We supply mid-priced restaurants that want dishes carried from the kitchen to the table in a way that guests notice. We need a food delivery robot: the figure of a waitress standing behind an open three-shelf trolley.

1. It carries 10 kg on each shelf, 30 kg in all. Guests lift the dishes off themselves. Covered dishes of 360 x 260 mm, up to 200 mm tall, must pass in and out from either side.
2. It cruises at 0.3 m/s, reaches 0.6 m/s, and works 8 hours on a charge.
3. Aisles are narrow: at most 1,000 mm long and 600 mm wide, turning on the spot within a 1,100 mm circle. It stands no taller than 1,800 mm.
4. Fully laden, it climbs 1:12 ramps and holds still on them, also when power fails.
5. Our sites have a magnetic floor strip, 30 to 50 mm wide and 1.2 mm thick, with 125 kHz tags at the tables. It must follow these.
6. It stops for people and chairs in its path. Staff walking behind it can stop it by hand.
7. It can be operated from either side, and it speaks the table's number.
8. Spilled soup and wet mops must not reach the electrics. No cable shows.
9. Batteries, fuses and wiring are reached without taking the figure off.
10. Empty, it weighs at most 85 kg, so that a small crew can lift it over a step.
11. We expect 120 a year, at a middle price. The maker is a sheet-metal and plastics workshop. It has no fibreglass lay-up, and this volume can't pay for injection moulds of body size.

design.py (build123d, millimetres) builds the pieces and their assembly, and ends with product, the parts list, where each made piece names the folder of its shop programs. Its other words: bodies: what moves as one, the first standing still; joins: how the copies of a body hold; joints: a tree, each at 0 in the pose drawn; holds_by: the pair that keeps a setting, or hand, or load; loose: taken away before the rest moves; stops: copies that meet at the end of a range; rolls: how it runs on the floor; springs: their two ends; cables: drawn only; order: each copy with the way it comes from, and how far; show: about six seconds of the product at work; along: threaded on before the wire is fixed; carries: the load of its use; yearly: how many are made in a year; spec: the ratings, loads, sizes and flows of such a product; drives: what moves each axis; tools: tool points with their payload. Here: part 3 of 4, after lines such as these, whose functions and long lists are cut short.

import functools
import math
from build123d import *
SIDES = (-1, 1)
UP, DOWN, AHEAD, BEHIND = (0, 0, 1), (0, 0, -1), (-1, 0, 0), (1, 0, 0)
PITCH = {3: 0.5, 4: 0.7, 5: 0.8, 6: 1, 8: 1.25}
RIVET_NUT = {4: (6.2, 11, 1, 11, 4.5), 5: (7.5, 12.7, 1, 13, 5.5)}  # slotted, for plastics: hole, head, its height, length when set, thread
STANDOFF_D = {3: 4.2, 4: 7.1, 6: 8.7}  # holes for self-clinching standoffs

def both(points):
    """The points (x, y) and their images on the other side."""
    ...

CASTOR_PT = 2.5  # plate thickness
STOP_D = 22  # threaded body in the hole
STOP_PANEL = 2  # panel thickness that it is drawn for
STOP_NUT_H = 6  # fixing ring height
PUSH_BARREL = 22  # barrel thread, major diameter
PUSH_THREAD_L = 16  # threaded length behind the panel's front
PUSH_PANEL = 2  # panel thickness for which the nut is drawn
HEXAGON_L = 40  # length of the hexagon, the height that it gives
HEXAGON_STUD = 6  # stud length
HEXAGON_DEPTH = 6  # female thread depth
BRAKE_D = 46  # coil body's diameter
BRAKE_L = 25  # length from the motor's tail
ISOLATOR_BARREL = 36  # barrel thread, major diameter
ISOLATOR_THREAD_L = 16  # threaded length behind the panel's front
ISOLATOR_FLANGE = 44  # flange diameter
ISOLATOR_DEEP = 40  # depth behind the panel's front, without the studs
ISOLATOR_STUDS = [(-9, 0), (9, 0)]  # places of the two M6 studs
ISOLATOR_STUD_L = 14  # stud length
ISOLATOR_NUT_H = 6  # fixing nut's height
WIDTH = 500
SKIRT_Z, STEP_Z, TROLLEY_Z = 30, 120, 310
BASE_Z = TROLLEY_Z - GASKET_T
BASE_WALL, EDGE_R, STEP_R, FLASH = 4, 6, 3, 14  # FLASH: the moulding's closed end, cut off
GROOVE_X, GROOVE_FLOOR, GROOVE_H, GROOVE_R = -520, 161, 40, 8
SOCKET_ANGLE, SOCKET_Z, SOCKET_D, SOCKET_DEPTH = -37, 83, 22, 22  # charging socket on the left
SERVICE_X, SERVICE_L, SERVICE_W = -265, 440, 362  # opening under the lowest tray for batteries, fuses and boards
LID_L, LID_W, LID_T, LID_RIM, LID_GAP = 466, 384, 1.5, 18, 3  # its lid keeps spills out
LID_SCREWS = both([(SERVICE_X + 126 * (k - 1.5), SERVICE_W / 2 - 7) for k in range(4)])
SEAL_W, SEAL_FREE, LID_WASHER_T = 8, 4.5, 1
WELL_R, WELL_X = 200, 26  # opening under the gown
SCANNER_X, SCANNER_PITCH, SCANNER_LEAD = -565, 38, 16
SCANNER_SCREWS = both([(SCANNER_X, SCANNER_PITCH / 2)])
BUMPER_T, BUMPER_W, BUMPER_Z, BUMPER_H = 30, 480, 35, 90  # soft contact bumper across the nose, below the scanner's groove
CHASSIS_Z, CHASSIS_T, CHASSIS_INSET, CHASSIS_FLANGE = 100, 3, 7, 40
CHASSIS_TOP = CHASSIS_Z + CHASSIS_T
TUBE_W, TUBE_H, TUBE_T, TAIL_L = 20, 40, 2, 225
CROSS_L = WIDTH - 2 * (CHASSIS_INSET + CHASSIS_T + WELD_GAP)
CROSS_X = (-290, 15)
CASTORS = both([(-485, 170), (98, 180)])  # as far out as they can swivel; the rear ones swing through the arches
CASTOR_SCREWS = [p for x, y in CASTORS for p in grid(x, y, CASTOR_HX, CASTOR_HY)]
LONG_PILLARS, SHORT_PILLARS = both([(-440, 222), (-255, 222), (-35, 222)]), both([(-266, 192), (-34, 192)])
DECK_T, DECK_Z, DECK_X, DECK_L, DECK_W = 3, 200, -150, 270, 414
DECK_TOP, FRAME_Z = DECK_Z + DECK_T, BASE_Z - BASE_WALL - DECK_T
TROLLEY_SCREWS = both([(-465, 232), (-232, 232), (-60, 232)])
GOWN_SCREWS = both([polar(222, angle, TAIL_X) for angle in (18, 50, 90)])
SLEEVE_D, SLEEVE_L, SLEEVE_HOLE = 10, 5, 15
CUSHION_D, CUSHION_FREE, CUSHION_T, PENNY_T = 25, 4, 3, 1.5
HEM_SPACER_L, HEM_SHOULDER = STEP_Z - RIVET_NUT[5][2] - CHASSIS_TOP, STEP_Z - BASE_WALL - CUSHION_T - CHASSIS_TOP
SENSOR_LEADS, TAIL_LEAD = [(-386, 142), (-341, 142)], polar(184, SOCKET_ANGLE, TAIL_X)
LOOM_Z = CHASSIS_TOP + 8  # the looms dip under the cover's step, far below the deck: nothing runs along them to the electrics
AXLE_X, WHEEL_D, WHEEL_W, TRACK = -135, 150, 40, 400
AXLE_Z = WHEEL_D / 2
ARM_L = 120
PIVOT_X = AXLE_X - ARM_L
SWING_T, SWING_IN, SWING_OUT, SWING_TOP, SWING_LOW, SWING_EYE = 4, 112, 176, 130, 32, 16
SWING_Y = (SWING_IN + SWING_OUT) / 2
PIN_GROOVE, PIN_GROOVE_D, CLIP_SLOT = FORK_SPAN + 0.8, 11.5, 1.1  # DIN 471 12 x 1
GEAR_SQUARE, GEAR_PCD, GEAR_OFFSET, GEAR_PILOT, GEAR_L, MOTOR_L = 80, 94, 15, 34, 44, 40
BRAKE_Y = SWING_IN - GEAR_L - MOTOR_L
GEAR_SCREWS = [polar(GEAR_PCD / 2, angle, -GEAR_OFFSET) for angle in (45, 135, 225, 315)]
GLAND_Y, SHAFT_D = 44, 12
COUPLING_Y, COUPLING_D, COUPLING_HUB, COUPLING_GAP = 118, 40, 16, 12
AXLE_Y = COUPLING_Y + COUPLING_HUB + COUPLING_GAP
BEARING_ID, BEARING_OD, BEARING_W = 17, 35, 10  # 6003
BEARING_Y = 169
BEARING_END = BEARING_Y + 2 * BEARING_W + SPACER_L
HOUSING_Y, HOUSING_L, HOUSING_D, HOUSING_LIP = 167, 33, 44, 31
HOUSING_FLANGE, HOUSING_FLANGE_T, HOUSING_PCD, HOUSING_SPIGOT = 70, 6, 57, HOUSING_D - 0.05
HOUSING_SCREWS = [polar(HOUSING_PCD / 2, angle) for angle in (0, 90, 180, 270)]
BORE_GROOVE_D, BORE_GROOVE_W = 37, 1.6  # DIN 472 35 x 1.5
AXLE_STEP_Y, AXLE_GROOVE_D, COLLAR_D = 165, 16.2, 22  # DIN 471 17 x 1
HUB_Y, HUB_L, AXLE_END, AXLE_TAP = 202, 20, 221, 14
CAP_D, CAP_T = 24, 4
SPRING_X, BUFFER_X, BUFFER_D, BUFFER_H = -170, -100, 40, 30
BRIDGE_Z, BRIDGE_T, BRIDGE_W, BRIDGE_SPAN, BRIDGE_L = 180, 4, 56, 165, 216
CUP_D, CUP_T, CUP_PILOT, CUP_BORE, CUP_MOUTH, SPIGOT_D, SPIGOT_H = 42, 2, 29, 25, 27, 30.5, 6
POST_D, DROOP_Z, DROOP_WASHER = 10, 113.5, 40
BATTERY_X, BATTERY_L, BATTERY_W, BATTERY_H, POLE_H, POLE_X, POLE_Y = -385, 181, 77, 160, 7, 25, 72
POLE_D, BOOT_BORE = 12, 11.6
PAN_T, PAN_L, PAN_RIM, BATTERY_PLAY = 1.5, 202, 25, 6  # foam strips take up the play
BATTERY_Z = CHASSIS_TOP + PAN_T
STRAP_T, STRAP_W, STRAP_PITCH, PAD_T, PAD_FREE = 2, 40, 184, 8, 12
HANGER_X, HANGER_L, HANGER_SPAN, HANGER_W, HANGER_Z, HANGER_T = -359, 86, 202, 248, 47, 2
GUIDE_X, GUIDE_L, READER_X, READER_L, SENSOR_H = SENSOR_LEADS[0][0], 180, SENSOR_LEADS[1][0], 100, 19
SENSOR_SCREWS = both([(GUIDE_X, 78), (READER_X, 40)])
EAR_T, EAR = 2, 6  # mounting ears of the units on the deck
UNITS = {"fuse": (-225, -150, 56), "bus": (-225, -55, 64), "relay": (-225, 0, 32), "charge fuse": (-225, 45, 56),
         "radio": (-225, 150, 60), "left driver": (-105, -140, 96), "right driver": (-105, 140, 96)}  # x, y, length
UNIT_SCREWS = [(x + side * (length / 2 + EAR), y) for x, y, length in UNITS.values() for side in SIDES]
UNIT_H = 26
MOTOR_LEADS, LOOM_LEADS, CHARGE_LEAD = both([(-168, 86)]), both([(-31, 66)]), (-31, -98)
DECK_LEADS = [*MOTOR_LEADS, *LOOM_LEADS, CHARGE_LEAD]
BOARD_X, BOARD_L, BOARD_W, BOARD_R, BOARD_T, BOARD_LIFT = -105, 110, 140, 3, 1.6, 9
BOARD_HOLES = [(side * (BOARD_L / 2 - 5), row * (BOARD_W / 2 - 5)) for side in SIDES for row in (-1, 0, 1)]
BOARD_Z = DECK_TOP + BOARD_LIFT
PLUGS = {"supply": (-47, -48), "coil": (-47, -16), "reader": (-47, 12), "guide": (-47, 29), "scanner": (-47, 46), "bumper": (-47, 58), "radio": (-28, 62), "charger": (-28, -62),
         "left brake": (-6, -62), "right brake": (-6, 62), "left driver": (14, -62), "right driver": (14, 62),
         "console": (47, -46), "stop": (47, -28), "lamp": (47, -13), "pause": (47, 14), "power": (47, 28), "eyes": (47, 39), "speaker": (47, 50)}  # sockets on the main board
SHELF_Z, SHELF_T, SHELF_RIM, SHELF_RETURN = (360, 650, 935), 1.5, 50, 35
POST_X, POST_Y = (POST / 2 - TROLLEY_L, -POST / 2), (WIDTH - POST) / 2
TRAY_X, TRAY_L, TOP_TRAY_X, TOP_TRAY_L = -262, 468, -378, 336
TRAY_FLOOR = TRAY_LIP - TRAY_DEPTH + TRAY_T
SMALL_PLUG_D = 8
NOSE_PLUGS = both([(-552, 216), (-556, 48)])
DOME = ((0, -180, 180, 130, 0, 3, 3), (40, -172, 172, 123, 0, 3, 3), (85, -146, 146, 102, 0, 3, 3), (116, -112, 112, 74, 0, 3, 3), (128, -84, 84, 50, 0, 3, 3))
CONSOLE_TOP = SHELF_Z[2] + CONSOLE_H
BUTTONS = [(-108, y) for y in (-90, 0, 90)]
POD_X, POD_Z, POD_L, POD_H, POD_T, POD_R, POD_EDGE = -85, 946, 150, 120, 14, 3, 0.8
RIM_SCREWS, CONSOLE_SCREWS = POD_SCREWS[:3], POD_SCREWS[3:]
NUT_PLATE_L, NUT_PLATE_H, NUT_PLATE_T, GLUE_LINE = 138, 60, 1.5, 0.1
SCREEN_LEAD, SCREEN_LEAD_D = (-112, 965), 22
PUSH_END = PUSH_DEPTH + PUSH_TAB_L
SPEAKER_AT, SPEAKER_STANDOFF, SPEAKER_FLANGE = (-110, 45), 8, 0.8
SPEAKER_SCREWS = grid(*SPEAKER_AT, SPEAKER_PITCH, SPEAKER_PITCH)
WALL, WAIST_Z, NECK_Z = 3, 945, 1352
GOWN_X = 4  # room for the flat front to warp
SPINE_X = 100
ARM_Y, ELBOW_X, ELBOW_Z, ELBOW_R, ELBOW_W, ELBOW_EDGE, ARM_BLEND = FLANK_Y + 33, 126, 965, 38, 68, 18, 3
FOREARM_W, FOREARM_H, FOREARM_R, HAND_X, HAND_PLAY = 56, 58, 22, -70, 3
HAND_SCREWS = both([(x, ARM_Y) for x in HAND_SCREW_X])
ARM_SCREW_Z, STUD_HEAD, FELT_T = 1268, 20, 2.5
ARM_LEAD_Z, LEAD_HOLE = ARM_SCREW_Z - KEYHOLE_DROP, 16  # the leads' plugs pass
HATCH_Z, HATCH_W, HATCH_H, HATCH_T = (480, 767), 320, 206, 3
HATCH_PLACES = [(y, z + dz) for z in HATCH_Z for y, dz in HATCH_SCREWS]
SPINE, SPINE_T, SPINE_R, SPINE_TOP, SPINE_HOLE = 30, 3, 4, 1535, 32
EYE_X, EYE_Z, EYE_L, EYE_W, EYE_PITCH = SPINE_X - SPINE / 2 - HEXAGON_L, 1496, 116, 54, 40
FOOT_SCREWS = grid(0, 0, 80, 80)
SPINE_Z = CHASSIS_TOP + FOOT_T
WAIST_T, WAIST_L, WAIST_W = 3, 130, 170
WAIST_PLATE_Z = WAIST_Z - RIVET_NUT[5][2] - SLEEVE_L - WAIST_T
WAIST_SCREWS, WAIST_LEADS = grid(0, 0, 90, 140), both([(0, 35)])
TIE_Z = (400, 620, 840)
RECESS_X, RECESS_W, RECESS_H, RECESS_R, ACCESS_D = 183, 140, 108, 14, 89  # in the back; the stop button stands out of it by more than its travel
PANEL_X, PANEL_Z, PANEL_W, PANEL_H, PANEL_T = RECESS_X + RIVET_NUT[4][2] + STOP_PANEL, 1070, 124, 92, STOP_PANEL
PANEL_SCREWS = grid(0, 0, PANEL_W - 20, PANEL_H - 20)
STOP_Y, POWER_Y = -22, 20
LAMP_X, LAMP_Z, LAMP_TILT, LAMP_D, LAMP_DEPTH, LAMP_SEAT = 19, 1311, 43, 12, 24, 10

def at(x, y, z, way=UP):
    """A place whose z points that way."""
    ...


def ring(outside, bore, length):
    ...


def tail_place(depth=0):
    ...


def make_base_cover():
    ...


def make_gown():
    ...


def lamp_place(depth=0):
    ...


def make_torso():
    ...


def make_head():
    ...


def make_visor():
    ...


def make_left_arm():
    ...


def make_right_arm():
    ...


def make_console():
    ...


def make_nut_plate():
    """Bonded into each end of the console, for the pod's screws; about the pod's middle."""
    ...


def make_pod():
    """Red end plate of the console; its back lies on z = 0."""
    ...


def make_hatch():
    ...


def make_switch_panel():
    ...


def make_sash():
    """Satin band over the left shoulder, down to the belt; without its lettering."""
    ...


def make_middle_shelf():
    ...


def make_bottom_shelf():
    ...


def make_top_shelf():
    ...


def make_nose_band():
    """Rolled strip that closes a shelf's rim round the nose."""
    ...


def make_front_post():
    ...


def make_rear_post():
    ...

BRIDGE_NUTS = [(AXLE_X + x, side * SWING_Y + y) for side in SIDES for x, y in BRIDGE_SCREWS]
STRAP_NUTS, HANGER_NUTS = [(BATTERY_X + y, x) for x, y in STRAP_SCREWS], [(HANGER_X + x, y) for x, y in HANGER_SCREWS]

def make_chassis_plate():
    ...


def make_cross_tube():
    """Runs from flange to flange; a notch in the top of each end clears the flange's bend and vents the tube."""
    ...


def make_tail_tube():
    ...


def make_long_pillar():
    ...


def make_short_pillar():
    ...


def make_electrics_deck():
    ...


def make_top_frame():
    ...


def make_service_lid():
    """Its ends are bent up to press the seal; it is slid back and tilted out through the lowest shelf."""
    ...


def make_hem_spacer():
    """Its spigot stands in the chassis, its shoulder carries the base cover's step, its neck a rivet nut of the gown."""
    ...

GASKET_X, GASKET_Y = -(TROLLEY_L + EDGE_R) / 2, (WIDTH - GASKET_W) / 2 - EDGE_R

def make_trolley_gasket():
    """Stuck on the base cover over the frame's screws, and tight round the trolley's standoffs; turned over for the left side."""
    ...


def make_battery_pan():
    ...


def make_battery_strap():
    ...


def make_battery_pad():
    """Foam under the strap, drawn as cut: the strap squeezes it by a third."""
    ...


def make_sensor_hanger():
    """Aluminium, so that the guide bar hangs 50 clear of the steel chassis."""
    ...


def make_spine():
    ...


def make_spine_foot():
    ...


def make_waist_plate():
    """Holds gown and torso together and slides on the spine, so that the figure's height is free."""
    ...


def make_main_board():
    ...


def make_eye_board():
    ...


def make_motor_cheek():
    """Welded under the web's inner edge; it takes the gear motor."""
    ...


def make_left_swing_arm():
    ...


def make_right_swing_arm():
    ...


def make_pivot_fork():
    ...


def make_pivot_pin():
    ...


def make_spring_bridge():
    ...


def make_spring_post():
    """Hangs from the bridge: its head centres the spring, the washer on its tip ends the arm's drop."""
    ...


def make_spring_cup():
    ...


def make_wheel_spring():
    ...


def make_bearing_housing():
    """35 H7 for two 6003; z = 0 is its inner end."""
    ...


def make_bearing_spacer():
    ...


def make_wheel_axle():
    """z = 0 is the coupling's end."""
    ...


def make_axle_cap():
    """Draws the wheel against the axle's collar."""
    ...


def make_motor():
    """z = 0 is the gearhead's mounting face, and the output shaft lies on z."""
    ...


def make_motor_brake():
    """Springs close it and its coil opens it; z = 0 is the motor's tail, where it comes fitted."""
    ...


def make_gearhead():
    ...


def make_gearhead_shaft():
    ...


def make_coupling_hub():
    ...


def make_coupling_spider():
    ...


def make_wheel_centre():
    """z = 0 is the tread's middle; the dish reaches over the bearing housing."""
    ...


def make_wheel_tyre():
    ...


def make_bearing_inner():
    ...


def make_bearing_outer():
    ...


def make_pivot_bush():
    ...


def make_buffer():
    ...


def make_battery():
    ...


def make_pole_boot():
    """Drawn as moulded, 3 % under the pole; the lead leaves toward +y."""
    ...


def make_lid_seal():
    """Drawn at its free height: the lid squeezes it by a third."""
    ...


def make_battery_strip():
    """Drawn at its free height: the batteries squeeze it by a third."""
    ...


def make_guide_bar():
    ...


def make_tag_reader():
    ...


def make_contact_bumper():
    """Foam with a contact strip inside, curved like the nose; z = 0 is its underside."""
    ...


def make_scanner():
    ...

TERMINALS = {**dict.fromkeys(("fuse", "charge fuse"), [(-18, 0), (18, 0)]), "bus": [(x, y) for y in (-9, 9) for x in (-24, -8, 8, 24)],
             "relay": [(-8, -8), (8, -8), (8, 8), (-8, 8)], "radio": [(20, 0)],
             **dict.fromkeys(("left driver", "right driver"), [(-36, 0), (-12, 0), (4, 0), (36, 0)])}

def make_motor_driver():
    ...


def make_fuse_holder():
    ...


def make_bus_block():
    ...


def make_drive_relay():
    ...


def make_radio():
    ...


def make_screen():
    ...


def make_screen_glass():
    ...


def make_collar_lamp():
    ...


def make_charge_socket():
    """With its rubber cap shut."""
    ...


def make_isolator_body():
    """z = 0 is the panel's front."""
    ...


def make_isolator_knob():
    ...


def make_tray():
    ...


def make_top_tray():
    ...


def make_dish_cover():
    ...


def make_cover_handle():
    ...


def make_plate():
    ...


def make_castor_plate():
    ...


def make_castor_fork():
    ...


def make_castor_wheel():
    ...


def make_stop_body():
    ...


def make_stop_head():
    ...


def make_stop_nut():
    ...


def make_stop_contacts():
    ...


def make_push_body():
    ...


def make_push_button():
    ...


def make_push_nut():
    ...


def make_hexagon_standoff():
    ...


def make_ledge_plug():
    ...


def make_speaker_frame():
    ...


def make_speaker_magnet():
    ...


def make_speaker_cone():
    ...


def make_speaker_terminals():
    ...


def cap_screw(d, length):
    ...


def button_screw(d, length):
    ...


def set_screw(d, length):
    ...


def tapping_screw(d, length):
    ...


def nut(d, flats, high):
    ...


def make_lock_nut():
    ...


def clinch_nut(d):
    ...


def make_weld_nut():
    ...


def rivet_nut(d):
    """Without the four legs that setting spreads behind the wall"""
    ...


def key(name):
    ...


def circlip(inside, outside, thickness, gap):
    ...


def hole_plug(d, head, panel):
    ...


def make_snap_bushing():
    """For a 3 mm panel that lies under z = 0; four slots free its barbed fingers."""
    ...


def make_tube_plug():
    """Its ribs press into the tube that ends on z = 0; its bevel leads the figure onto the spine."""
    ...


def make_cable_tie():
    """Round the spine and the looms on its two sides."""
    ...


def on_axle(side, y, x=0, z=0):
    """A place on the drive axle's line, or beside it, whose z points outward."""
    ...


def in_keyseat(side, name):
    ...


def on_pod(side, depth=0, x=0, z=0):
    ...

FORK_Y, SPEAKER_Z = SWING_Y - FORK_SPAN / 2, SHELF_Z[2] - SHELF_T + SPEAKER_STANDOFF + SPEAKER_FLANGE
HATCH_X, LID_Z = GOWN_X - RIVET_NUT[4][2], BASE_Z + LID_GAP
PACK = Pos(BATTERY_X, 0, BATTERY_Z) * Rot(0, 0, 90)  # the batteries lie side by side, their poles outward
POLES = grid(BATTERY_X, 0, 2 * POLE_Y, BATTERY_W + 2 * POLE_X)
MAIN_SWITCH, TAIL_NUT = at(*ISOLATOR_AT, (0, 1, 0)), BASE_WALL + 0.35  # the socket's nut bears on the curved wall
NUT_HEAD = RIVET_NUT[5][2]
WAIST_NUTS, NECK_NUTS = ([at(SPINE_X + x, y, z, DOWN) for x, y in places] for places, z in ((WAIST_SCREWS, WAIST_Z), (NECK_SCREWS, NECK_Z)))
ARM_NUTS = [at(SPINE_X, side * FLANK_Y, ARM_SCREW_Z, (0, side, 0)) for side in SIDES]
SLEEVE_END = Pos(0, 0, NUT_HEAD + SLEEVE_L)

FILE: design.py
DISHES = [(TRAY_X, SHELF_Z[1] + TRAY_FLOOR), (TOP_TRAY_X, SHELF_Z[2] + TRAY_FLOOR)]

if __name__ == "__main__":
    m6x12, m6x10, m4x8, m3x6, m8x12 = cap_screw(6, 12), button_screw(6, 10), button_screw(4, 8), button_screw(3, 6), button_screw(8, 12)
    m5x12, low_m6x12, m4x16, bushing = cap_screw(5, 12), button_screw(6, 12), button_screw(4, 16), make_snap_bushing()
    m4_rivet_nut, m5_rivet_nut, m6_clinch_nut, dome = rivet_nut(4), rivet_nut(5), clinch_nut(6), make_dish_cover()
    m5x20, cushion = button_screw(5, 20), ring(CUSHION_D, SLEEVE_D, CUSHION_FREE)
    assembly = Compound(children=[
        Pos(0, 0, CHASSIS_Z) * make_chassis_plate(),  # Chassis plate-1
        *[at(x, -CROSS_L / 2, CHASSIS_Z - TUBE_H / 2, (0, 1, 0)) * make_cross_tube() for x in CROSS_X],  # Cross tube
        at(CROSS_X[1] + TUBE_W / 2, 0, CHASSIS_Z - TUBE_H / 2, BEHIND) * make_tail_tube(),  # Tail tube-1
        *[Pos(PIVOT_X, s * SWING_Y, AXLE_Z) * make_pivot_fork() for s in SIDES],  # Pivot fork
        *[Pos(x, y, CHASSIS_TOP) * make_hem_spacer() for x, y in GOWN_SCREWS],  # Hem spacer
        *[Pos(x, y, CHASSIS_TOP + HEM_SHOULDER) * cushion for x, y in GOWN_SCREWS],  # Hem cushion
        *[at(x, y, CHASSIS_Z, DOWN) * m6_clinch_nut for x, y in BRIDGE_NUTS + STRAP_NUTS],  # Chassis nut
        *[Pos(x, y, CHASSIS_TOP) * m6_clinch_nut for x, y in HANGER_NUTS],  # Chassis nut
        *[Pos(x, y, CHASSIS_TOP) * bushing for x, y in [*SENSOR_LEADS, TAIL_LEAD]],  # Snap bushing
        *[Pos(x, y, DECK_TOP) * bushing for x, y in DECK_LEADS],  # Snap bushing
        *[Pos(SPINE_X + x, y, WAIST_PLATE_Z + WAIST_T) * bushing for x, y in WAIST_LEADS],  # Snap bushing
        *[Pos(x, y, CHASSIS_Z) * Rot(0, 0, 180) * make_castor_plate() for x, y in CASTORS],  # Castor plate
        *[Pos(x, y, CHASSIS_Z) * Rot(0, 0, 180) * make_castor_fork() for x, y in CASTORS],  # Castor fork
        *[Pos(x, y, CHASSIS_Z) * Rot(0, 0, 180) * make_castor_wheel() for x, y in CASTORS],  # Castor wheel
        *[at(x, y, CHASSIS_Z - CASTOR_PT, DOWN) * m8x12 for x, y in CASTOR_SCREWS],  # Castor screw with thread lock
        *[Pos(x, y, CHASSIS_TOP) * make_weld_nut() for x, y in CASTOR_SCREWS],  # Castor nut

        Pos(AXLE_X, -SWING_Y, AXLE_Z) * make_left_swing_arm(),  # Left swing arm-1
        Pos(AXLE_X, SWING_Y, AXLE_Z) * make_right_swing_arm(),  # Right swing arm-1
        *[at(AXLE_X, s * (SWING_IN + SWING_T / 2) + SWING_T / 2, AXLE_Z, (0, -1, 0)) * make_motor_cheek() for s in SIDES],  # Motor cheek
        *[at(PIVOT_X, s * y, AXLE_Z, (0, s * way, 0)) * make_pivot_bush() for s in SIDES for y, way in ((SWING_IN, -1), (SWING_OUT, 1))],  # Pivot bush
        *[on_axle(s, FORK_Y, -ARM_L) * make_pivot_pin() for s in SIDES],  # Pivot pin
        *[on_axle(s, FORK_Y + PIN_GROOVE, -ARM_L) * circlip(PIN_GROOVE_D, 15, 1, 3.3) for s in SIDES],  # Pin circlip
        *[on_axle(s, SWING_IN) * make_motor() for s in SIDES],  # Motor
        *[at(AXLE_X - GEAR_OFFSET, s * BRAKE_Y, AXLE_Z, (0, -s, 0)) * make_motor_brake() for s in SIDES],  # Motor brake
        *[on_axle(s, SWING_IN) * make_gearhead() for s in SIDES],  # Gearhead
        *[on_axle(s, SWING_IN) * make_gearhead_shaft() for s in SIDES],  # Gearhead shaft
        *[on_axle(s, SWING_IN + SWING_T, x, z) * m5x12 for s in SIDES for x, z in GEAR_SCREWS],  # Gearhead screw with thread lock
        *[in_keyseat(s, name) * key(name) for s in SIDES for name in ("gear", "coupling")],  # Coupling key
        *[place * make_coupling_hub() for s in SIDES for place in (on_axle(s, COUPLING_Y), on_axle(s, AXLE_Y + COUPLING_HUB) * Rot(180, 0, 0))],  # Coupling hub
        *[on_axle(s, COUPLING_Y + COUPLING_HUB) * make_coupling_spider() for s in SIDES],  # Coupling spider
        *[at(AXLE_X + SHAFT_D / 2 + 12, s * (y + COUPLING_HUB / 2), AXLE_Z, BEHIND) * set_screw(5, 12) for s in SIDES for y in (COUPLING_Y, AXLE_Y)],  # Set screw with thread lock
        *[on_axle(s, HOUSING_Y) * make_bearing_housing() for s in SIDES],  # Bearing housing
        *[on_axle(s, SWING_OUT + HOUSING_FLANGE_T, x, z) * cap_screw(4, 10) for s in SIDES for x, z in HOUSING_SCREWS],  # Housing screw with thread lock
        *[on_axle(s, y) * make_bearing_outer() for s in SIDES for y in (BEARING_Y, BEARING_END - BEARING_W)],  # Bearing outer ring
        *[on_axle(s, y) * make_bearing_inner() for s in SIDES for y in (BEARING_Y, BEARING_END - BEARING_W)],  # Bearing inner ring
        *[on_axle(s, BEARING_Y + BEARING_W) * make_bearing_spacer() for s in SIDES],  # Bearing spacer
        *[on_axle(s, BEARING_END) * circlip(30.6, BORE_GROOVE_D, 1.5, 6.8) for s in SIDES],  # Bore circlip
        *[on_axle(s, AXLE_Y) * make_wheel_axle() for s in SIDES],  # Wheel axle
        *[on_axle(s, BEARING_Y - 1) * circlip(AXLE_GROOVE_D, 20.8, 1, 3.3) for s in SIDES],  # Axle circlip
        *[in_keyseat(s, "wheel") * key("wheel") for s in SIDES],  # Wheel key
        *[on_axle(s, TRACK / 2) * make_wheel_centre() for s in SIDES],  # Wheel centre
        *[on_axle(s, TRACK / 2) * make_wheel_tyre() for s in SIDES],  # Wheel tyre
        *[on_axle(s, HUB_Y + HUB_L) * make_axle_cap() for s in SIDES],  # Axle cap
        *[on_axle(s, HUB_Y + HUB_L + CAP_T) * cap_screw(6, 16) for s in SIDES],  # Wheel screw with thread lock
        *[Pos(SPRING_X, s * SWING_Y, SWING_TOP) * make_spring_cup() for s in SIDES],  # Spring cup
        *[Pos(SPRING_X, s * SWING_Y, SWING_TOP + CUP_T) * make_wheel_spring() for s in SIDES],  # Wheel spring
        *[Pos(AXLE_X, s * SWING_Y, CHASSIS_TOP) * make_spring_bridge() for s in SIDES],  # Spring bridge
        *[Pos(x, y, CHASSIS_TOP + BRIDGE_T) * low_m6x12 for x, y in BRIDGE_NUTS],  # Bridge screw with thread lock
        *[at(SPRING_X, s * SWING_Y, BRIDGE_Z, DOWN) * make_spring_post() for s in SIDES],  # Spring post
        *[at(SPRING_X, s * SWING_Y, DROOP_Z, DOWN) * ring(DROOP_WASHER, 6.4, 2) for s in SIDES],  # Droop washer
        *[at(SPRING_X, s * SWING_Y, z, way) * m6x12 for s in SIDES for z, way in ((BRIDGE_Z + BRIDGE_T, UP), (DROOP_Z - 2, DOWN))],  # Post screw with thread lock
        *[Pos(BUFFER_X, s * SWING_Y, BRIDGE_Z) * make_buffer() for s in SIDES],  # Buffer
        *[Pos(BUFFER_X, s * SWING_Y, BRIDGE_Z + BRIDGE_T) * m8x12 for s in SIDES],  # Buffer screw with thread lock

        Pos(HANGER_X, 0, CHASSIS_Z) * make_sensor_hanger(),  # Sensor hanger-1
        *[at(x, y, CHASSIS_Z - HANGER_T, DOWN) * m6x10 for x, y in HANGER_NUTS],  # Hanger screw
        Pos(GUIDE_X, 0, HANGER_Z) * make_guide_bar(),  # Guide bar-1
        Pos(READER_X, 0, HANGER_Z) * make_tag_reader(),  # Tag reader-1
        *[Pos(x, y, HANGER_Z + HANGER_T) * m4x8 for x, y in SENSOR_SCREWS],  # Sensor screw
        PACK * Pos(0, 0, -PAN_T) * make_battery_pan(),  # Battery pan-1
        *[PACK * Rot(0, 0, turn) * Pos(BATTERY_W / 2, 0) * make_battery() for turn in (180, 0)],  # Battery
        *[Pos(x, y, BATTERY_Z + BATTERY_H) * Rot(0, 0, turn) * make_pole_boot() for (x, y), turn in zip(POLES, (0, 180, 180, 180))],  # Pole boot
        PACK * Pos(0, 0, BATTERY_H + PAD_T - PAD_FREE) * make_battery_pad(),  # Battery pad-1
        PACK * make_battery_strap(),  # Battery strap-1
        *[PACK * at(0, s * (BATTERY_L + BATTERY_PLAY) / 2, PAN_RIM - SEAL_W, (0, -s, 0)) * make_battery_strip() for s in SIDES],  # Battery strip
        *[PACK * at(s * (BATTERY_W + BATTERY_PLAY / 2), 0, BATTERY_H / 2, (-s, 0, 0)) * Rot(0, 0, 90) * make_battery_strip() for s in SIDES],  # Battery strip
        *[Pos(x, y, BATTERY_Z + STRAP_T) * low_m6x12 for x, y in STRAP_NUTS],  # Strap screw
        *[Pos(x, y, CHASSIS_TOP) * make_short_pillar() for x, y in SHORT_PILLARS],  # Short pillar
        *[Pos(x, y, CHASSIS_TOP) * make_long_pillar() for x, y in LONG_PILLARS],  # Long pillar
        *[at(x, y, CHASSIS_Z, DOWN) * m6x12 for x, y in SHORT_PILLARS + LONG_PILLARS],  # Pillar screw
        Pos(0, 0, DECK_Z) * make_electrics_deck(),  # Electrics deck-1
        *[Pos(x, y, DECK_TOP) * m6x12 for x, y in SHORT_PILLARS],  # Deck screw
        *[Pos(*UNITS[name][:2], DECK_TOP) * make_motor_driver() for name in ("left driver", "right driver")],  # Motor driver
        Pos(*UNITS["fuse"][:2], DECK_TOP) * make_fuse_holder(),  # Fuse holder-1
        Pos(*UNITS["charge fuse"][:2], DECK_TOP) * make_fuse_holder(),  # Charge fuse holder-1
        Pos(*UNITS["bus"][:2], DECK_TOP) * make_bus_block(),  # Terminal block-1
        Pos(*UNITS["relay"][:2], DECK_TOP) * make_drive_relay(),  # Drive relay-1
        Pos(*UNITS["radio"][:2], DECK_TOP) * make_radio(),  # Radio-1
        *[at(x, y, DECK_Z, DOWN) * clinch_nut(4) for x, y in UNIT_SCREWS],  # Deck nut
        *[Pos(x, y, DECK_TOP + EAR_T) * m4x8 for x, y in UNIT_SCREWS],  # Unit screw with nylon patch
        *[Pos(BOARD_X + x, y, DECK_Z) * ring(STANDOFF_D[3], 3, DECK_T + BOARD_LIFT) for x, y in BOARD_HOLES],  # Board standoff
        Pos(BOARD_X, 0, BOARD_Z) * make_main_board(),  # Main board-1
        *[Pos(BOARD_X + x, y, BOARD_Z + BOARD_T) * m3x6 for x, y in BOARD_HOLES],  # Board screw
        Pos(0, 0, FRAME_Z) * make_top_frame(),  # Top frame-1
        *[Pos(x, y, FRAME_Z) * ring(STANDOFF_D[6], 6, TROLLEY_Z - FRAME_Z) for x, y in TROLLEY_SCREWS],  # Trolley standoff
        *[Pos(x, y, FRAME_Z) * ring(STANDOFF_D[4], 4, LID_Z - FRAME_Z) for x, y in LID_SCREWS],  # Lid standoff
        *[Pos(x, y, FRAME_Z + DECK_T) * m6x10 for x, y in LONG_PILLARS],  # Frame screw

        make_base_cover(),  # Base cover-1
        *[at(GASKET_X, s * GASKET_Y, z, (0, 0, s)) * make_trolley_gasket() for s, z in zip(SIDES, (TROLLEY_Z, BASE_Z))],  # Trolley gasket
        Pos(SERVICE_X, 0, LID_Z) * make_service_lid(),  # Service lid-1
        Pos(SERVICE_X, 0, LID_Z) * make_lid_seal(),  # Lid seal-1
        *[Pos(x, y, LID_Z + LID_T) * ring(9, 4.3, LID_WASHER_T) for x, y in LID_SCREWS],  # Lid washer
        *[Pos(x, y, LID_Z + LID_T + LID_WASHER_T) * m4x8 for x, y in LID_SCREWS],  # Lid screw
        Pos(SCANNER_X, 0, GROOVE_FLOOR) * make_scanner(),  # Laser scanner-1
        Pos(0, 0, BUMPER_Z) * make_contact_bumper(),  # Contact bumper-1
        *[at(x, y, GROOVE_FLOOR - BASE_WALL, DOWN) * button_screw(3, 10) for x, y in SCANNER_SCREWS],  # Scanner screw with nylon patch
        tail_place() * make_charge_socket(),  # Charge socket-1
        tail_place(TAIL_NUT + 3) * nut(SOCKET_D, 25, 3),  # Charge socket nut-1
        MAIN_SWITCH * make_isolator_body(),  # Main switch body-1
        MAIN_SWITCH * make_isolator_knob(),  # Main switch-1
        MAIN_SWITCH * Pos(0, 0, -BASE_WALL - ISOLATOR_NUT_H) * nut(ISOLATOR_BARREL, ISOLATOR_FLANGE, ISOLATOR_NUT_H),  # Main switch nut-1

        Pos(SPINE_X, 0, CHASSIS_TOP) * make_spine_foot(),  # Spine foot-1
        Pos(SPINE_X, 0, SPINE_Z) * make_spine(),  # Spine-1
        Pos(SPINE_X, 0, SPINE_TOP) * make_tube_plug(),  # Tube plug-1
        Pos(SPINE_X, 0, WAIST_PLATE_Z) * make_waist_plate(),  # Waist plate-1
        *[Pos(SPINE_X, 0, z) * make_cable_tie() for z in TIE_Z],  # Cable tie
        *[Pos(SPINE_X + x, y, SPINE_Z) * cap_screw(8, 20) for x, y in FOOT_SCREWS],  # Foot screw
        *[at(SPINE_X + x, y, CHASSIS_Z, DOWN) * make_lock_nut() for x, y in FOOT_SCREWS],  # Foot nut
        make_gown(),  # Gown-1
        *[at(x, y, STEP_Z, DOWN) * m5_rivet_nut for x, y in GOWN_SCREWS],  # Hem rivet nut
        *[at(x, y, CHASSIS_Z, DOWN) * ring(STUD_HEAD, 5.3, PENNY_T) for x, y in GOWN_SCREWS],  # Gown washer
        *[at(x, y, CHASSIS_Z - PENNY_T, DOWN) * cap_screw(5, 35) for x, y in GOWN_SCREWS],  # Gown screw
        *[at(GOWN_X, y, z, AHEAD) * m4_rivet_nut for y, z in HATCH_PLACES],  # Hatch rivet nut
        *[at(HATCH_X, 0, z, AHEAD) * make_hatch() for z in HATCH_Z],  # Hatch
        *[at(HATCH_X - HATCH_T, y, z, AHEAD) * m4x16 for y, z in HATCH_PLACES],  # Hatch screw with nylon patch
        make_torso(),  # Torso-1
        *[place * m5_rivet_nut for place in WAIST_NUTS],  # Waist rivet nut
        *[place * Pos(0, 0, NUT_HEAD) * ring(SLEEVE_D, 5.3, SLEEVE_L) for place in WAIST_NUTS + NECK_NUTS + ARM_NUTS],  # Sleeve
        *[place * SLEEVE_END * Pos(0, 0, -CUSHION_FREE) * cushion for place in WAIST_NUTS],  # Waist cushion
        *[at(SPINE_X + x, y, WAIST_PLATE_Z, DOWN) * cap_screw(5, 25) for x, y in WAIST_SCREWS],  # Waist screw with nylon patch
        *[at(RECESS_X, y, PANEL_Z + z, BEHIND) * m4_rivet_nut for y, z in PANEL_SCREWS],  # Panel rivet nut
        at(PANEL_X - PANEL_T, 0, PANEL_Z, BEHIND) * make_switch_panel(),  # Switch panel-1
        *[at(PANEL_X, y, PANEL_Z + z, BEHIND) * m4x16 for y, z in PANEL_SCREWS],  # Panel screw
        at(PANEL_X, STOP_Y, PANEL_Z, BEHIND) * make_stop_body(),  # Emergency stop body-1
        at(PANEL_X, STOP_Y, PANEL_Z, BEHIND) * make_stop_head(),  # Emergency stop button-1
        at(PANEL_X, STOP_Y, PANEL_Z, BEHIND) * make_stop_nut(),  # Emergency stop nut-1
        at(PANEL_X, STOP_Y, PANEL_Z, BEHIND) * make_stop_contacts(),  # Emergency stop contacts-1
        at(PANEL_X, POWER_Y, PANEL_Z, BEHIND) * make_push_body(),  # Power button body-1
        at(PANEL_X, POWER_Y, PANEL_Z, BEHIND) * make_push_button(),  # Power button-1
        at(PANEL_X, POWER_Y, PANEL_Z, BEHIND) * make_push_nut(),  # Power button nut-1

        lamp_place() * make_collar_lamp(),  # Collar lamp-1
        lamp_place(WALL + 2.5) * Rot(0, 0, 30) * nut(LAMP_D, 15, 2.5),  # Collar lamp nut-1
        make_head(),  # Head-1
        *[place * m5_rivet_nut for place in NECK_NUTS],  # Neck rivet nut
        *[place * SLEEVE_END * Pos(0, 0, -CUSHION_FREE) * cushion for place in NECK_NUTS],  # Neck cushion
        *[place * SLEEVE_END * ring(CUSHION_D, 5.3, PENNY_T) for place in NECK_NUTS],  # Neck washer
        *[place * SLEEVE_END * Pos(0, 0, PENNY_T) * m5x20 for place in NECK_NUTS],  # Neck screw with nylon patch
        *[at(SPINE_X - SPINE / 2, 0, EYE_Z + s * EYE_PITCH / 2, AHEAD) * make_hexagon_standoff() for s in SIDES],  # Eye standoff
        at(EYE_X, 0, EYE_Z, AHEAD) * make_eye_board(),  # Eye board-1
        *[at(EYE_X - BOARD_T, 0, EYE_Z + s * EYE_PITCH / 2, AHEAD) * m3x6 for s in SIDES],  # Eye screw
        make_visor(),  # Visor-1
        Pos(0, -ARM_Y) * make_left_arm(),  # Left arm-1
        Pos(0, ARM_Y) * make_right_arm(),  # Right arm-1
        *[place * m5_rivet_nut for place in ARM_NUTS],  # Arm rivet nut
        *[place * SLEEVE_END * Pos(0, 0, -FELT_T) * ring(STUD_HEAD, SLEEVE_D, FELT_T) for place in ARM_NUTS],  # Arm felt
        *[place * SLEEVE_END * ring(STUD_HEAD, 5.3, PENNY_T) for place in ARM_NUTS],  # Arm washer
        *[place * SLEEVE_END * Pos(0, 0, PENNY_T) * m5x20 for place in ARM_NUTS],  # Arm screw with nylon patch
        *[at(ELBOW_X, s * (ARM_Y + ELBOW_W / 2), ELBOW_Z, (0, s, 0)) * hole_plug(SMALL_PLUG_D, 11, WALL) for s in SIDES],  # Elbow plug
        *[at(x, y, ELBOW_Z - FOREARM_H / 2, DOWN) * m5_rivet_nut for x, y in HAND_SCREWS],  # Hand rivet nut
        *[at(x, y, SHELF_Z[2] - SHELF_T, DOWN) * button_screw(5, 16) for x, y in HAND_SCREWS],  # Hand screw
        make_sash(),  # Sash-1

        Pos(0, 0, SHELF_Z[0]) * make_bottom_shelf(),  # Bottom shelf-1
        Pos(0, 0, SHELF_Z[1]) * make_middle_shelf(),  # Middle shelf-1
        Pos(0, 0, SHELF_Z[2]) * make_top_shelf(),  # Top shelf-1
        *[Pos(0, 0, z) * make_nose_band() for z in SHELF_Z],  # Nose band
        *[Pos(POST_X[0], s * POST_Y, TROLLEY_Z) * make_front_post() for s in SIDES],  # Front post
        *[Pos(POST_X[1], s * POST_Y, TROLLEY_Z) * make_rear_post() for s in SIDES],  # Rear post
        *[Pos(x, y, TROLLEY_Z + SHELF_T) * m6x10 for x, y in TROLLEY_SCREWS],  # Trolley screw
        *[Pos(x, y, SHELF_Z[0]) * make_ledge_plug() for x, y in TROLLEY_SCREWS],  # Ledge plug
        *[Pos(x, y, z) * hole_plug(SMALL_PLUG_D, 11, SHELF_T) for z in SHELF_Z[:2] for x, y in NOSE_PLUGS],  # Nose plug
        *[Pos(x, y, SHELF_Z[2] - SHELF_T) * ring(STANDOFF_D[3], 3, SPEAKER_STANDOFF) for x, y in SPEAKER_SCREWS],  # Speaker standoff
        at(*SPEAKER_AT, SPEAKER_Z, DOWN) * make_speaker_frame(),  # Speaker frame-1
        at(*SPEAKER_AT, SPEAKER_Z, DOWN) * make_speaker_magnet(),  # Speaker magnet-1
        at(*SPEAKER_AT, SPEAKER_Z, DOWN) * make_speaker_cone(),  # Speaker cone-1
        at(*SPEAKER_AT, SPEAKER_Z, DOWN) * make_speaker_terminals(),  # Speaker terminals-1
        *[Pos(x, y, SPEAKER_Z) * m3x6 for x, y in SPEAKER_SCREWS],  # Speaker screw
        make_console(),  # Console-1
        *[at(POD_X, s * (WIDTH / 2 - WALL - GLUE_LINE - NUT_PLATE_T / 2) + NUT_PLATE_T / 2, POD_Z, (0, -1, 0)) * make_nut_plate() for s in SIDES],  # Nut plate
        *[Pos(x, y, CONSOLE_TOP) * make_push_body() for x, y in BUTTONS],  # Console button body
        *[Pos(x, y, CONSOLE_TOP) * make_push_button() for x, y in BUTTONS],  # Console button
        *[Pos(x, y, CONSOLE_TOP - WALL + PUSH_PANEL) * make_push_nut() for x, y in BUTTONS],  # Console button nut
        *[on_pod(s) * make_pod() for s in SIDES],  # Pod
        *[on_pod(s) * make_screen() for s in SIDES],  # Touch screen
        *[on_pod(s, POD_T - 0.5) * make_screen_glass() for s in SIDES],  # Screen glass
        *[on_pod(s, POD_T, x, z) * tapping_screw(3.5, 22) for s in SIDES for x, z in CONSOLE_SCREWS],  # Pod screw
        *[on_pod(s, POD_T, x, z) * tapping_screw(3.5, 19) for s in SIDES for x, z in RIM_SCREWS],  # Rim screw
        *[Pos(TRAY_X, 0, z) * make_tray() for z in SHELF_Z[:2]],  # Tray
        Pos(TOP_TRAY_X, 0, SHELF_Z[2]) * make_top_tray(),  # Top tray-1
        *[Pos(x, 0, z) * make_plate() for x, z in DISHES],  # Dinner plate
        *[Pos(x, 0, z) * Rot(0, 0, turn) * dome for (x, z), turn in zip(DISHES, (0, 90))],  # Dish cover
        Pos(DISHES[0][0], 0, DISHES[0][1] + DOME[-1][0]) * make_cover_handle(),  # Cover handle-1
    ])

# ======== Cables

def lead(d, colour, *corners, start="frame", moving=0):
    """A cable through corners that are rounded to 3.3 diameters; its first points may ride on another body."""
    points = [Vector(p) for p in corners]
    ways = [(b - a).normalized() for a, b in zip(points, points[1:])]
    through = [(points[0], ways[0])]
    for corner, before, after in zip(points[1:], ways, ways[1:]):
        cut = 3.3 * d * math.tan(math.radians(before.get_angle(after)) / 2)
        through += [(corner - before * cut, before), (corner + after * cut, after)]
    through.append((points[-1], ways[-1]))
    return {"d": d, "finish": colour + " rubber",
            "through": [[start if k < moving else "frame", [round(v, 2) for v in p], [round(v, 3) for v in way]] for k, (p, way) in enumerate(through)]}


def terminal(unit, k, beside=0):
    return UNITS[unit][0] + TERMINALS[unit][k][0] + beside, UNITS[unit][1] + TERMINALS[unit][k][1], DECK_TOP + UNIT_H


def plug(name, beside=0):
    return BOARD_X + PLUGS[name][0], PLUGS[name][1] + beside, BOARD_Z + BOARD_T


def down_to(end, z):
    return (*end[:2], z), end


def hop(d, colour, a, b, z):
    return lead(d, colour, *down_to(a, z)[::-1], *down_to(b, z))


def up_the_spine(name, side, lane, z):
    """From the main board down through the deck, under the cover's step into the gown, up the spine under its ties, and through the waist plate; four lanes a side."""
    flat, along, across = 6 * (lane - 1.5), (-4.5, 0, 0, 4.5)[lane], (0, -4.5, 4.5, 0)[lane]
    (x, y), spine = LOOM_LEADS[1], (SPINE_X + flat, side * (SPINE / 2 + 2.8))
    deck, floor_y, waist = (x + across, side * (y + along)), side * (y + flat), (SPINE_X + along, side * (WAIST_LEADS[1][1] + across))
    return (*down_to(plug(name), z)[::-1], (*deck, z), (*deck, DECK_Z - 20), (deck[0], floor_y, LOOM_Z), (WELL_X + 14, floor_y, LOOM_Z), (WELL_X + 14, floor_y, STEP_Z + 50),
            (*spine, TIE_Z[0] - 60), (*spine, TIE_Z[-1] + 25), (*waist, WAIST_PLATE_Z - 25), (*waist, WAIST_Z + 40))


def through_arm(side, beside=0):
    x, y = SPINE_X + beside, side * ARM_Y + beside
    return (x, side * 40, ARM_LEAD_Z), (x, y, ARM_LEAD_Z), (ELBOW_X - 4 + beside, y, ELBOW_Z)


def to_screen(side, dx, dz):
    x, z = SCREEN_LEAD[0] + dx, SCREEN_LEAD[1] + dz
    return (x, side * (WIDTH / 2 - 25), z), (x, side * WIDTH / 2, z)


def charge_lead(d, colour, beside, end):
    """From the charging socket up through the chassis, forward under the cover's step, and up through the deck."""
    chassis, deck = ((x, y + beside) for x, y in (TAIL_LEAD, CHARGE_LEAD))
    return lead(d, colour, tail_place(SOCKET_DEPTH).position + Vector(0, beside), (*chassis, SOCKET_Z), (*chassis, LOOM_Z), (*deck, LOOM_Z), (*deck, 274 + beside), *down_to(end, 274 + beside))


def switch_lead(stud, end):
    x, y, z = (MAIN_SWITCH * Pos(*ISOLATOR_STUDS[stud], -ISOLATOR_DEEP - ISOLATOR_STUD_L)).position
    top = 281 + 5 * stud
    return lead(3.6, "red", (x, y, z), (x, y - 30, z), (x + 38, 110, top), (x + 38, end[1], top), *down_to(end, top))


def brake_lead(side):
    (x, y), start = MOTOR_LEADS[side > 0], side * (BRAKE_Y - BRAKE_L / 2)
    deck = (x - 4, y - side * 4.5)
    return lead(3, "black", (AXLE_X - GEAR_OFFSET + BRAKE_D / 2, start, AXLE_Z), (-90, start, AXLE_Z), (-90, start, 150), (deck[0], start, 160), (*deck, 160), (*deck, 240),
                *down_to(plug(HAND[side] + " brake"), 240), start=HAND[side] + " swing arm", moving=3)


HAND = {-1: "left", 1: "right"}
POLE_Z = BATTERY_Z + BATTERY_H + POLE_H / 2
POLE_ENDS = [(x, y + way * POLE_D / 2, POLE_Z) for (x, y), way in zip(POLES, (1, -1, -1, -1))]
SENSOR_Z, DRIVER = HANGER_Z - SENSOR_H / 2, {-1: "left driver", 1: "right driver"}
GLAND_X, BUTTON_END = AXLE_X + GEAR_SQUARE / 2 - GEAR_OFFSET + 6, CONSOLE_TOP - PUSH_END
LAMP_END = lamp_place(LAMP_DEPTH).position


# ======== Lists for the product

def made(name, material, finish, **more):
    return {name: {"folder": name.lower().replace(" ", "_"), "material": material, "finish": finish, **more}}


def bought(names, what, material=None, finish=None, grams=None, **more):
    entry = {"bought": what, "material": material, "finish": finish, "grams": grams, **more}
    return {name: {k: v for k, v in entry.items() if v is not None} for name in names.split(", ")}


def thread(d, z0, z1, places=((0, 0),), male=False, pitch=None):
    return [{"male": male, "d": d, "pitch": pitch or PITCH[d], "from": [x, y, z0], "to": [x, y, z1]} for x, y in places]


def rivet_nuts(names, d, grams):
    _, _, high, length, threaded = RIVET_NUT[d]
    return bought(names, f"slotted blind rivet nut for plastics M{d}, large flat head, wall 0.5-4.4, steel", "zinc steel", "zinc steel", grams, threads=thread(d, high - length + threaded, high - length))


def push_button(name, what, finish):
    return {**bought(name + " body", what, "stainless steel 304", finish, 28.8, threads=thread(PUSH_BARREL, 0, -PUSH_THREAD_L, male=True, pitch=1)),
            **bought(name, what, "stainless steel 304", finish, 4.8),
            **bought(name + " nut", what, "nickel brass", "nickel", 5, threads=thread(PUSH_BARREL, -PUSH_PANEL, -PUSH_PANEL - 3, pitch=1))}


def every(name, count):
    return [f"{name}-{k + 1}" for k in range(count)]


def of(side, *names):
    """One side's copies of these pieces; (name, n) where it has n of them."""
    counted = [name if isinstance(name, tuple) else (name, 1) for name in names]
    return [copy for name, n in counted for copy in every(name, 2 * n)[n * (side > 0):][:n]]


def joined(how, copies, *hosts):
    """Joins the copies to the hosts, an equal share to each."""
    return [[copy, hosts[k * len(hosts) // len(copies)], how] for k, copy in enumerate(copies)]


def put(copies, way=None, travel=30, **more):
    return {"put": [copies] if isinstance(copies, str) else copies, **({"from": list(way), "travel": travel} if way else {}), **more}


def group(name, *steps):
    return {"group": name, "steps": list(steps)}


KEY_NAMES = ["return key", "go key", "pause key"]
CASTOR_NAMES = ["left front castor", "left rear castor", "right front castor", "right rear castor"]


def drive_steps(s):
    """Builds one drive unit, hangs it in its fork and closes its spring."""
    out, inward, hand = (0, s, 0), (0, -s, 0), HAND[s]
    outers, inners, keys, hubs, grubs, bushes, posts = (of(s, (name, 2)) for name in (
        "Bearing outer ring", "Bearing inner ring", "Coupling key", "Coupling hub", "Set screw with thread lock", "Pivot bush", "Post screw with thread lock"))
    return [
        group(hand + " axle", put(of(s, "Wheel axle")), put([outers[1], inners[1]], inward, 60), put(of(s, "Bearing spacer"), inward, 50), put([outers[0], inners[0]], inward, 40),
              put(of(s, "Axle circlip"), inward, 30)),
        group(hand + " hub", put(of(s, "Bearing housing")), put(f"@{hand} axle", out, 70), put(of(s, "Bore circlip"), out, 35), put(keys[1], AHEAD), put(hubs[1], inward, 30),
              put(grubs[1], BEHIND)),
        group(hand + " gear motor", put(of(s, "Motor", "Motor brake", "Gearhead", "Gearhead shaft")), put(keys[0], AHEAD)),
        group(hand + " drive", put(f"{hand.capitalize()} swing arm-1"), put(of(s, "Motor cheek"), inward), put(bushes[0], inward, 15), put(bushes[1], out, 15),
              put(of(s, "Spring cup"), UP), put(f"@{hand} gear motor", inward, 40), put(of(s, ("Gearhead screw with thread lock", 4)), out, 80), put(hubs[0], out, 70), put(grubs[0], BEHIND, 60),
              put(of(s, "Coupling spider"), out, 55), put(f"@{hand} hub", out, 55), put(of(s, ("Housing screw with thread lock", 4)), out), put(of(s, "Wheel key"), AHEAD),
              put(of(s, "Wheel centre", "Wheel tyre"), out, 50), put(of(s, "Axle cap"), out), put(of(s, "Wheel screw with thread lock"), out)),
        put(f"@{hand} drive", DOWN, 110), put(of(s, "Pivot pin"), inward, 90), put(of(s, "Pin circlip"), out, 15), put(of(s, "Wheel spring"), UP, 60),
        group(hand + " bridge", put(of(s, "Spring bridge")), put(of(s, "Spring post"), DOWN, 90), put(posts[0], UP), put(of(s, "Buffer"), DOWN, 90), put(of(s, "Buffer screw with thread lock"), UP)),
        put(f"@{hand} bridge", UP, 90), put(of(s, ("Bridge screw with thread lock", 4)), UP, 100), put(of(s, "Droop washer"), path=[[0, 0, -5], [-8, 0, 0], [0, 0, -110]]), put(posts[1], DOWN, 90)]


def sleeved_screw(name, k, soft, sleeve, way, travel):
    """A screw gets its washer, soft ring and sleeve on the bench, and goes in with them."""
    label, tip = f"{name.lower()} screw {k}", [-v for v in way]
    return [group(label, put(f"{name} screw with nylon patch-{k}"), put(f"{name} washer-{k}", tip), put(f"Sleeve-{sleeve}", tip), put(f"{name} {soft}-{k}", tip)), put("@" + label, way, travel)]


WHITE, IVORY, CREAM, RED, BLACK = "#eceae6 paint", "#f1ebe0 paint", "#dcd2bf paint", "#b82838 paint", "#17171a plastic"
STEEL, SHEET, ALLOY, NYLON, ZINC, FRAME_PAINT = "mild steel S235", "steel DC01", "aluminium 5052-H32", "PA6", "zinc steel", "dark grey paint"
GEAR_MOTOR = "flat brushless gear motor 24 V 100 W 3000 rpm 0.32 N m, Hall sensors, 500-line encoder, spring-applied brake 0.5 N m 24 V 7 W, gearbox 30:1, 80 square, shaft 12"
COUPLING, WHEEL = "jaw coupling 40 x 44, bores 12 with keyway, 17 N m", "drive wheel 150 x 40, polyurethane on aluminium, keyed bore 17, 150 kg"
CASTOR, STOP = "swivel castor, top plate 77 x 67, 75 x 25 polyurethane, 75 kg", "emergency stop button 22 mm, 40 mm head, twist release, 2 NC"
KEY, POWER = "panel push button 22 mm, momentary, flush, changeover contact, 5 A", "panel push button 22 mm, latching, flush, 5 A"
LAMP, CHARGE = "panel indicator lamp 12 mm, LED, 24 V DC, green", "charging socket 22 mm, 3 shrouded female poles, 30 V 10 A, with rubber cap"
MAIN = "rotary battery isolator 48 V DC 100 A, on-off with detents, two M6 studs, for a 36 mm panel hole"
SPEAKER = "full-range loudspeaker 66 x 66 x 33, 8 ohm, 5 W"
SCREEN, COVER = "touch display module 3.5 inch, 24 V 1.5 W, CAN, with key inputs", "oval dish cover 360 x 260, clear"

product = {
    "name": "Restaurant waiter robot with three-shelf trolley",
    "yearly": 120,
    "pieces": {
        **made("Base cover", NYLON, WHITE), **made("Gown", NYLON, IVORY), **made("Torso", NYLON, RED), **made("Head", NYLON, IVORY),
        **made("Left arm", NYLON, IVORY), **made("Right arm", NYLON, IVORY), **made("Console", NYLON, IVORY),
        **made("Visor", "acrylic", "#1e0c12 plastic"), **made("Pod", "ABS", "#9c1420 paint"), **made("Hatch", "ABS", BLACK),
        **made("Bottom shelf", SHEET, CREAM), **made("Middle shelf", SHEET, CREAM), **made("Top shelf", SHEET, CREAM), **made("Nose band", SHEET, CREAM),
        **made("Front post", STEEL, CREAM), **made("Rear post", STEEL, CREAM),
        **made("Chassis plate", STEEL, FRAME_PAINT), **made("Cross tube", STEEL, FRAME_PAINT), **made("Tail tube", STEEL, FRAME_PAINT), **made("Pivot fork", STEEL, FRAME_PAINT),
        **made("Spine", STEEL, FRAME_PAINT), **made("Spine foot", STEEL, FRAME_PAINT), **made("Waist plate", STEEL, FRAME_PAINT),
        **made("Left swing arm", STEEL, ZINC), **made("Right swing arm", STEEL, ZINC), **made("Motor cheek", STEEL, ZINC), **made("Spring bridge", STEEL, ZINC),
        **made("Switch panel", SHEET, RED), **made("Service lid", ALLOY, "aluminium"), **made("Hem spacer", "aluminium 6061-T6", "aluminium"),
        **made("Trolley gasket", "rubber EPDM", "white rubber"),
        **made("Nut plate", SHEET, ZINC), **made("Axle cap", STEEL, ZINC), **made("Battery pan", SHEET, ZINC), **made("Battery strap", SHEET, ZINC), **made("Battery pad", "foam", "black foam"),
        **made("Sensor hanger", ALLOY, "aluminium"), **made("Electrics deck", ALLOY, "aluminium"), **made("Top frame", ALLOY, "aluminium"),
        **made("Long pillar", "aluminium 6061-T6", "aluminium"), **made("Short pillar", "aluminium 6061-T6", "aluminium"),
        **made("Bearing housing", "aluminium 6061-T6", "aluminium"), **made("Bearing spacer", "aluminium 6061-T6", "aluminium"),
        **made("Wheel axle", "steel C45", "blackened steel"), **made("Pivot pin", "steel C45", "blackened steel"),
        **made("Spring post", "free-cutting steel 11SMnPb30", ZINC), **made("Spring cup", "acetal (POM)", "white plastic"), **made("Wheel spring", "spring steel", "blackened steel"),
        **made("Main board", "FR4", "green"), **made("Eye board", "FR4", "black"),

        **bought("Motor", GEAR_MOTOR, "steel", "black paint", 850), **bought("Gearhead", GEAR_MOTOR, "aluminium", "aluminium", 850, threads=thread(5, 0, -12, GEAR_SCREWS)),
        **bought("Gearhead shaft", GEAR_MOTOR, "steel", "steel", 45), **bought("Motor brake", GEAR_MOTOR, STEEL, ZINC, 190),
        **bought("Coupling hub", COUPLING, "aluminium", "aluminium", 58,
                 threads=[{"male": False, "d": 5, "pitch": PITCH[5], "from": [COUPLING_D / 2, 0, COUPLING_HUB / 2], "to": [SHAFT_D / 2, 0, COUPLING_HUB / 2]}]),
        **bought("Coupling spider", COUPLING, "TPU", "red plastic", 9),
        **bought("Wheel centre", WHEEL, "aluminium", "aluminium", 400), **bought("Wheel tyre", WHEEL, "polyurethane rubber", "#2c2c2e rubber", 250),
        **bought("Bearing inner ring, Bearing outer ring", "BEARING 6003"),
        **bought("Pivot bush", "flanged composite bush 12 x 14 x 7, flange 20", "mild steel strip with sintered bronze and PTFE lining", "tin-plated steel", 3.4),
        **bought("Buffer", "rubber bump stop 40 x 30, tapped M8 x 9", "rubber NR", "black rubber", 60, threads=thread(8, 0, -9)),
        **bought("Castor plate", CASTOR, ZINC, ZINC, 153), **bought("Castor fork", CASTOR, ZINC, ZINC, 194), **bought("Castor wheel", CASTOR, "rubber", "#2c2c2e rubber", 87),
        **bought("Battery", "sealed lead-acid battery 12 V 20 Ah, 181 x 77 x 167", "ABS", BLACK, 6000),
        **bought("Pole boot", "insulating boot for a 12 mm battery terminal", "rubber EPDM", "black rubber", 1),
        **bought("Lid seal", "self-adhesive closed-cell strip 8 x 4.5, 1.6 m", "foam", "black foam", 8), **bought("Battery strip", "self-adhesive closed-cell strip 8 x 4.5, 140 long", "foam", "black foam", 0.7),
        **bought("Charge fuse holder", "fuse holder with 7.5 A blade fuse", "PA6", BLACK, 40),
        **bought("Motor driver", "brushless motor driver 24 V, 8 A, 15 A peak, CAN, separate 24 V logic supply, torque-off input", "aluminium", "black paint", 250),
        **bought("Fuse holder", "fuse holder with 20 A blade fuse", "PA6", BLACK, 40),
        **bought("Main switch body", MAIN, "PA6", BLACK, 75, threads=thread(ISOLATOR_BARREL, 0, -ISOLATOR_THREAD_L, male=True, pitch=1.5)), **bought("Main switch", MAIN, "PA6", BLACK, 7),
        **bought("Main switch nut", MAIN, "PA6", BLACK, 5, threads=thread(ISOLATOR_BARREL, 0, ISOLATOR_NUT_H, pitch=1.5)),
        **bought("Terminal block", "two-pole distribution block 60 A", "PA6", BLACK, 90), **bought("Drive relay", "power relay 24 V coil 1.6 W, 40 A", "PA6", BLACK, 45),
        **bought("Radio", "radio modem 433 MHz, 5 V 0.3 W, with aerial", "ABS", "grey plastic", 60),
        **bought("Guide bar", "magnetic guide sensor, 16 points, 24 V 1 W, CAN", "aluminium", "blue paint", 170, threads=thread(4, 0, -9, [(0, y) for x, y in SENSOR_SCREWS if x == GUIDE_X])),
        **bought("Tag reader", "RFID tag reader 125 kHz, 5 V 0.5 W", "ABS", BLACK, 120, threads=thread(4, 0, -9, [(0, y) for x, y in SENSOR_SCREWS if x == READER_X])),
        **bought("Laser scanner", "2D laser scanner 8 m, 5 V 1 W", "PC", BLACK, 90, threads=thread(3, 0, 8, both([(0, SCANNER_PITCH / 2)]))),
        **bought("Contact bumper", "skinned foam contact bumper 480 x 90 x 30, curved to drawing, sealed four-wire contact strip", "foam", "black foam", 300),
        **bought("Touch screen", SCREEN, "PC", "#0b0d16 plastic", 95), **bought("Screen glass", SCREEN, "glass", "#35c8ff plastic", 7),
        **bought("Speaker frame", SPEAKER, ZINC, ZINC, 88), **bought("Speaker magnet", SPEAKER, "hard ferrite", "black ferrite", 47),
        **bought("Speaker cone", SPEAKER, "paper", "black paper", 2.2, flexible=True), **bought("Speaker terminals", SPEAKER, "tinned brass on fibre board", "tin", 0.5),
        **bought("Emergency stop body", STOP, "PA6", BLACK, 14, threads=thread(STOP_D, -13, -0.5, male=True, pitch=1.5)),
        **bought("Emergency stop nut", STOP, "PA6", "grey plastic", 4, threads=thread(STOP_D, -STOP_PANEL - STOP_NUT_H, -STOP_PANEL, pitch=1.5)),
        **bought("Emergency stop button", STOP, "PA6", "red plastic", 14), **bought("Emergency stop contacts", STOP, "PA6", "grey plastic", 28),
        **push_button("Power button", POWER, "stainless steel"), **push_button("Console button", KEY, "black paint"),
        **bought("Collar lamp", LAMP, "brass", "#3ce06a plastic", 12, threads=thread(LAMP_D, 0, -22, male=True, pitch=1)),
        **bought("Collar lamp nut", LAMP, "brass", "nickel", 2, threads=thread(LAMP_D, 0, 2.5, pitch=1)),
        **bought("Charge socket", CHARGE, "PA6", BLACK, 18, threads=thread(SOCKET_D, 0, -16, male=True, pitch=1)),
        **bought("Charge socket nut", CHARGE, "brass", "nickel", 5, threads=thread(SOCKET_D, 0, 3, pitch=1)),
        **bought("Tray", "catering tray 468 x 420 x 48", "stainless steel 304", "stainless steel", 1600),
        **bought("Top tray", "catering tray 336 x 420 x 48", "stainless steel 304", "stainless steel", 1200),
        **bought("Dish cover", COVER, "PC", "clear", 380, prop=True), **bought("Cover handle", COVER, "PC", BLACK, 6, prop=True),
        **bought("Dinner plate", "china plate 220", "porcelain", "white plastic", 420, prop=True),
        **bought("Sash", "ceremonial satin sash, 100 wide", "fabric", "#c8101c fabric", 40, flexible=True),

        **bought("Castor screw with thread lock, Buffer screw with thread lock", "ISO7380 M8x12"), **bought("Foot screw", "ISO4762 M8x20"), **bought("Foot nut", "ISO7040 M8"),
        **bought("Castor nut", "hexagon weld nut DIN 929 M8", STEEL, FRAME_PAINT, 5.3, threads=thread(8, 6.5, -0.9)),
        **bought("Pillar screw, Deck screw, Post screw with thread lock", "ISO4762 M6x12"), **bought("Wheel screw with thread lock", "ISO4762 M6x16"),
        **bought("Waist screw with nylon patch", "ISO4762 M5x25"), **bought("Gown screw", "ISO4762 M5x35"),
        **bought("Bridge screw with thread lock, Strap screw", "ISO7380 M6x12"), **bought("Hanger screw, Trolley screw, Frame screw", "ISO7380 M6x10"),
        **bought("Gearhead screw with thread lock", "ISO4762 M5x12"), **bought("Hand screw", "ISO7380 M5x16"), **bought("Arm screw with nylon patch, Neck screw with nylon patch", "ISO7380 M5x20"),
        **bought("Set screw with thread lock", "ISO4026 M5x12"),
        **bought("Housing screw with thread lock", "ISO4762 M4x10"), **bought("Sensor screw, Lid screw, Unit screw with nylon patch", "ISO7380 M4x8"),
        **bought("Hatch screw with nylon patch, Panel screw", "ISO7380 M4x16"),
        **bought("Board screw, Eye screw, Speaker screw", "ISO7380 M3x6"), **bought("Scanner screw with nylon patch", "ISO7380 M3x10"),
        **bought("Pod screw", "TAPPING 3.5x22", finish="stainless steel"), **bought("Rim screw", "TAPPING 3.5x19", finish="stainless steel"),
        **bought("Chassis nut", "CLINCH M6"), **bought("Deck nut", "CLINCH M4"),
        **bought("Trolley standoff", "STANDOFF M6x8"), **bought("Lid standoff", "STANDOFF M4x10"), **bought("Board standoff", "STANDOFF M3x12"),
        **bought("Speaker standoff", "STANDOFF M3x8"),
        **bought("Eye standoff", "male-female hexagon standoff M3 x 40 + 6, 5.5 across flats, brass", "brass", "brass", 8.9,
                 threads=thread(3, -0.75, -HEXAGON_STUD, male=True) + thread(3, HEXAGON_L, HEXAGON_L - HEXAGON_DEPTH)),
        **rivet_nuts("Hatch rivet nut, Panel rivet nut", 4, 1.7), **rivet_nuts("Hem rivet nut, Waist rivet nut, Neck rivet nut, Hand rivet nut, Arm rivet nut", 5, 2.6),
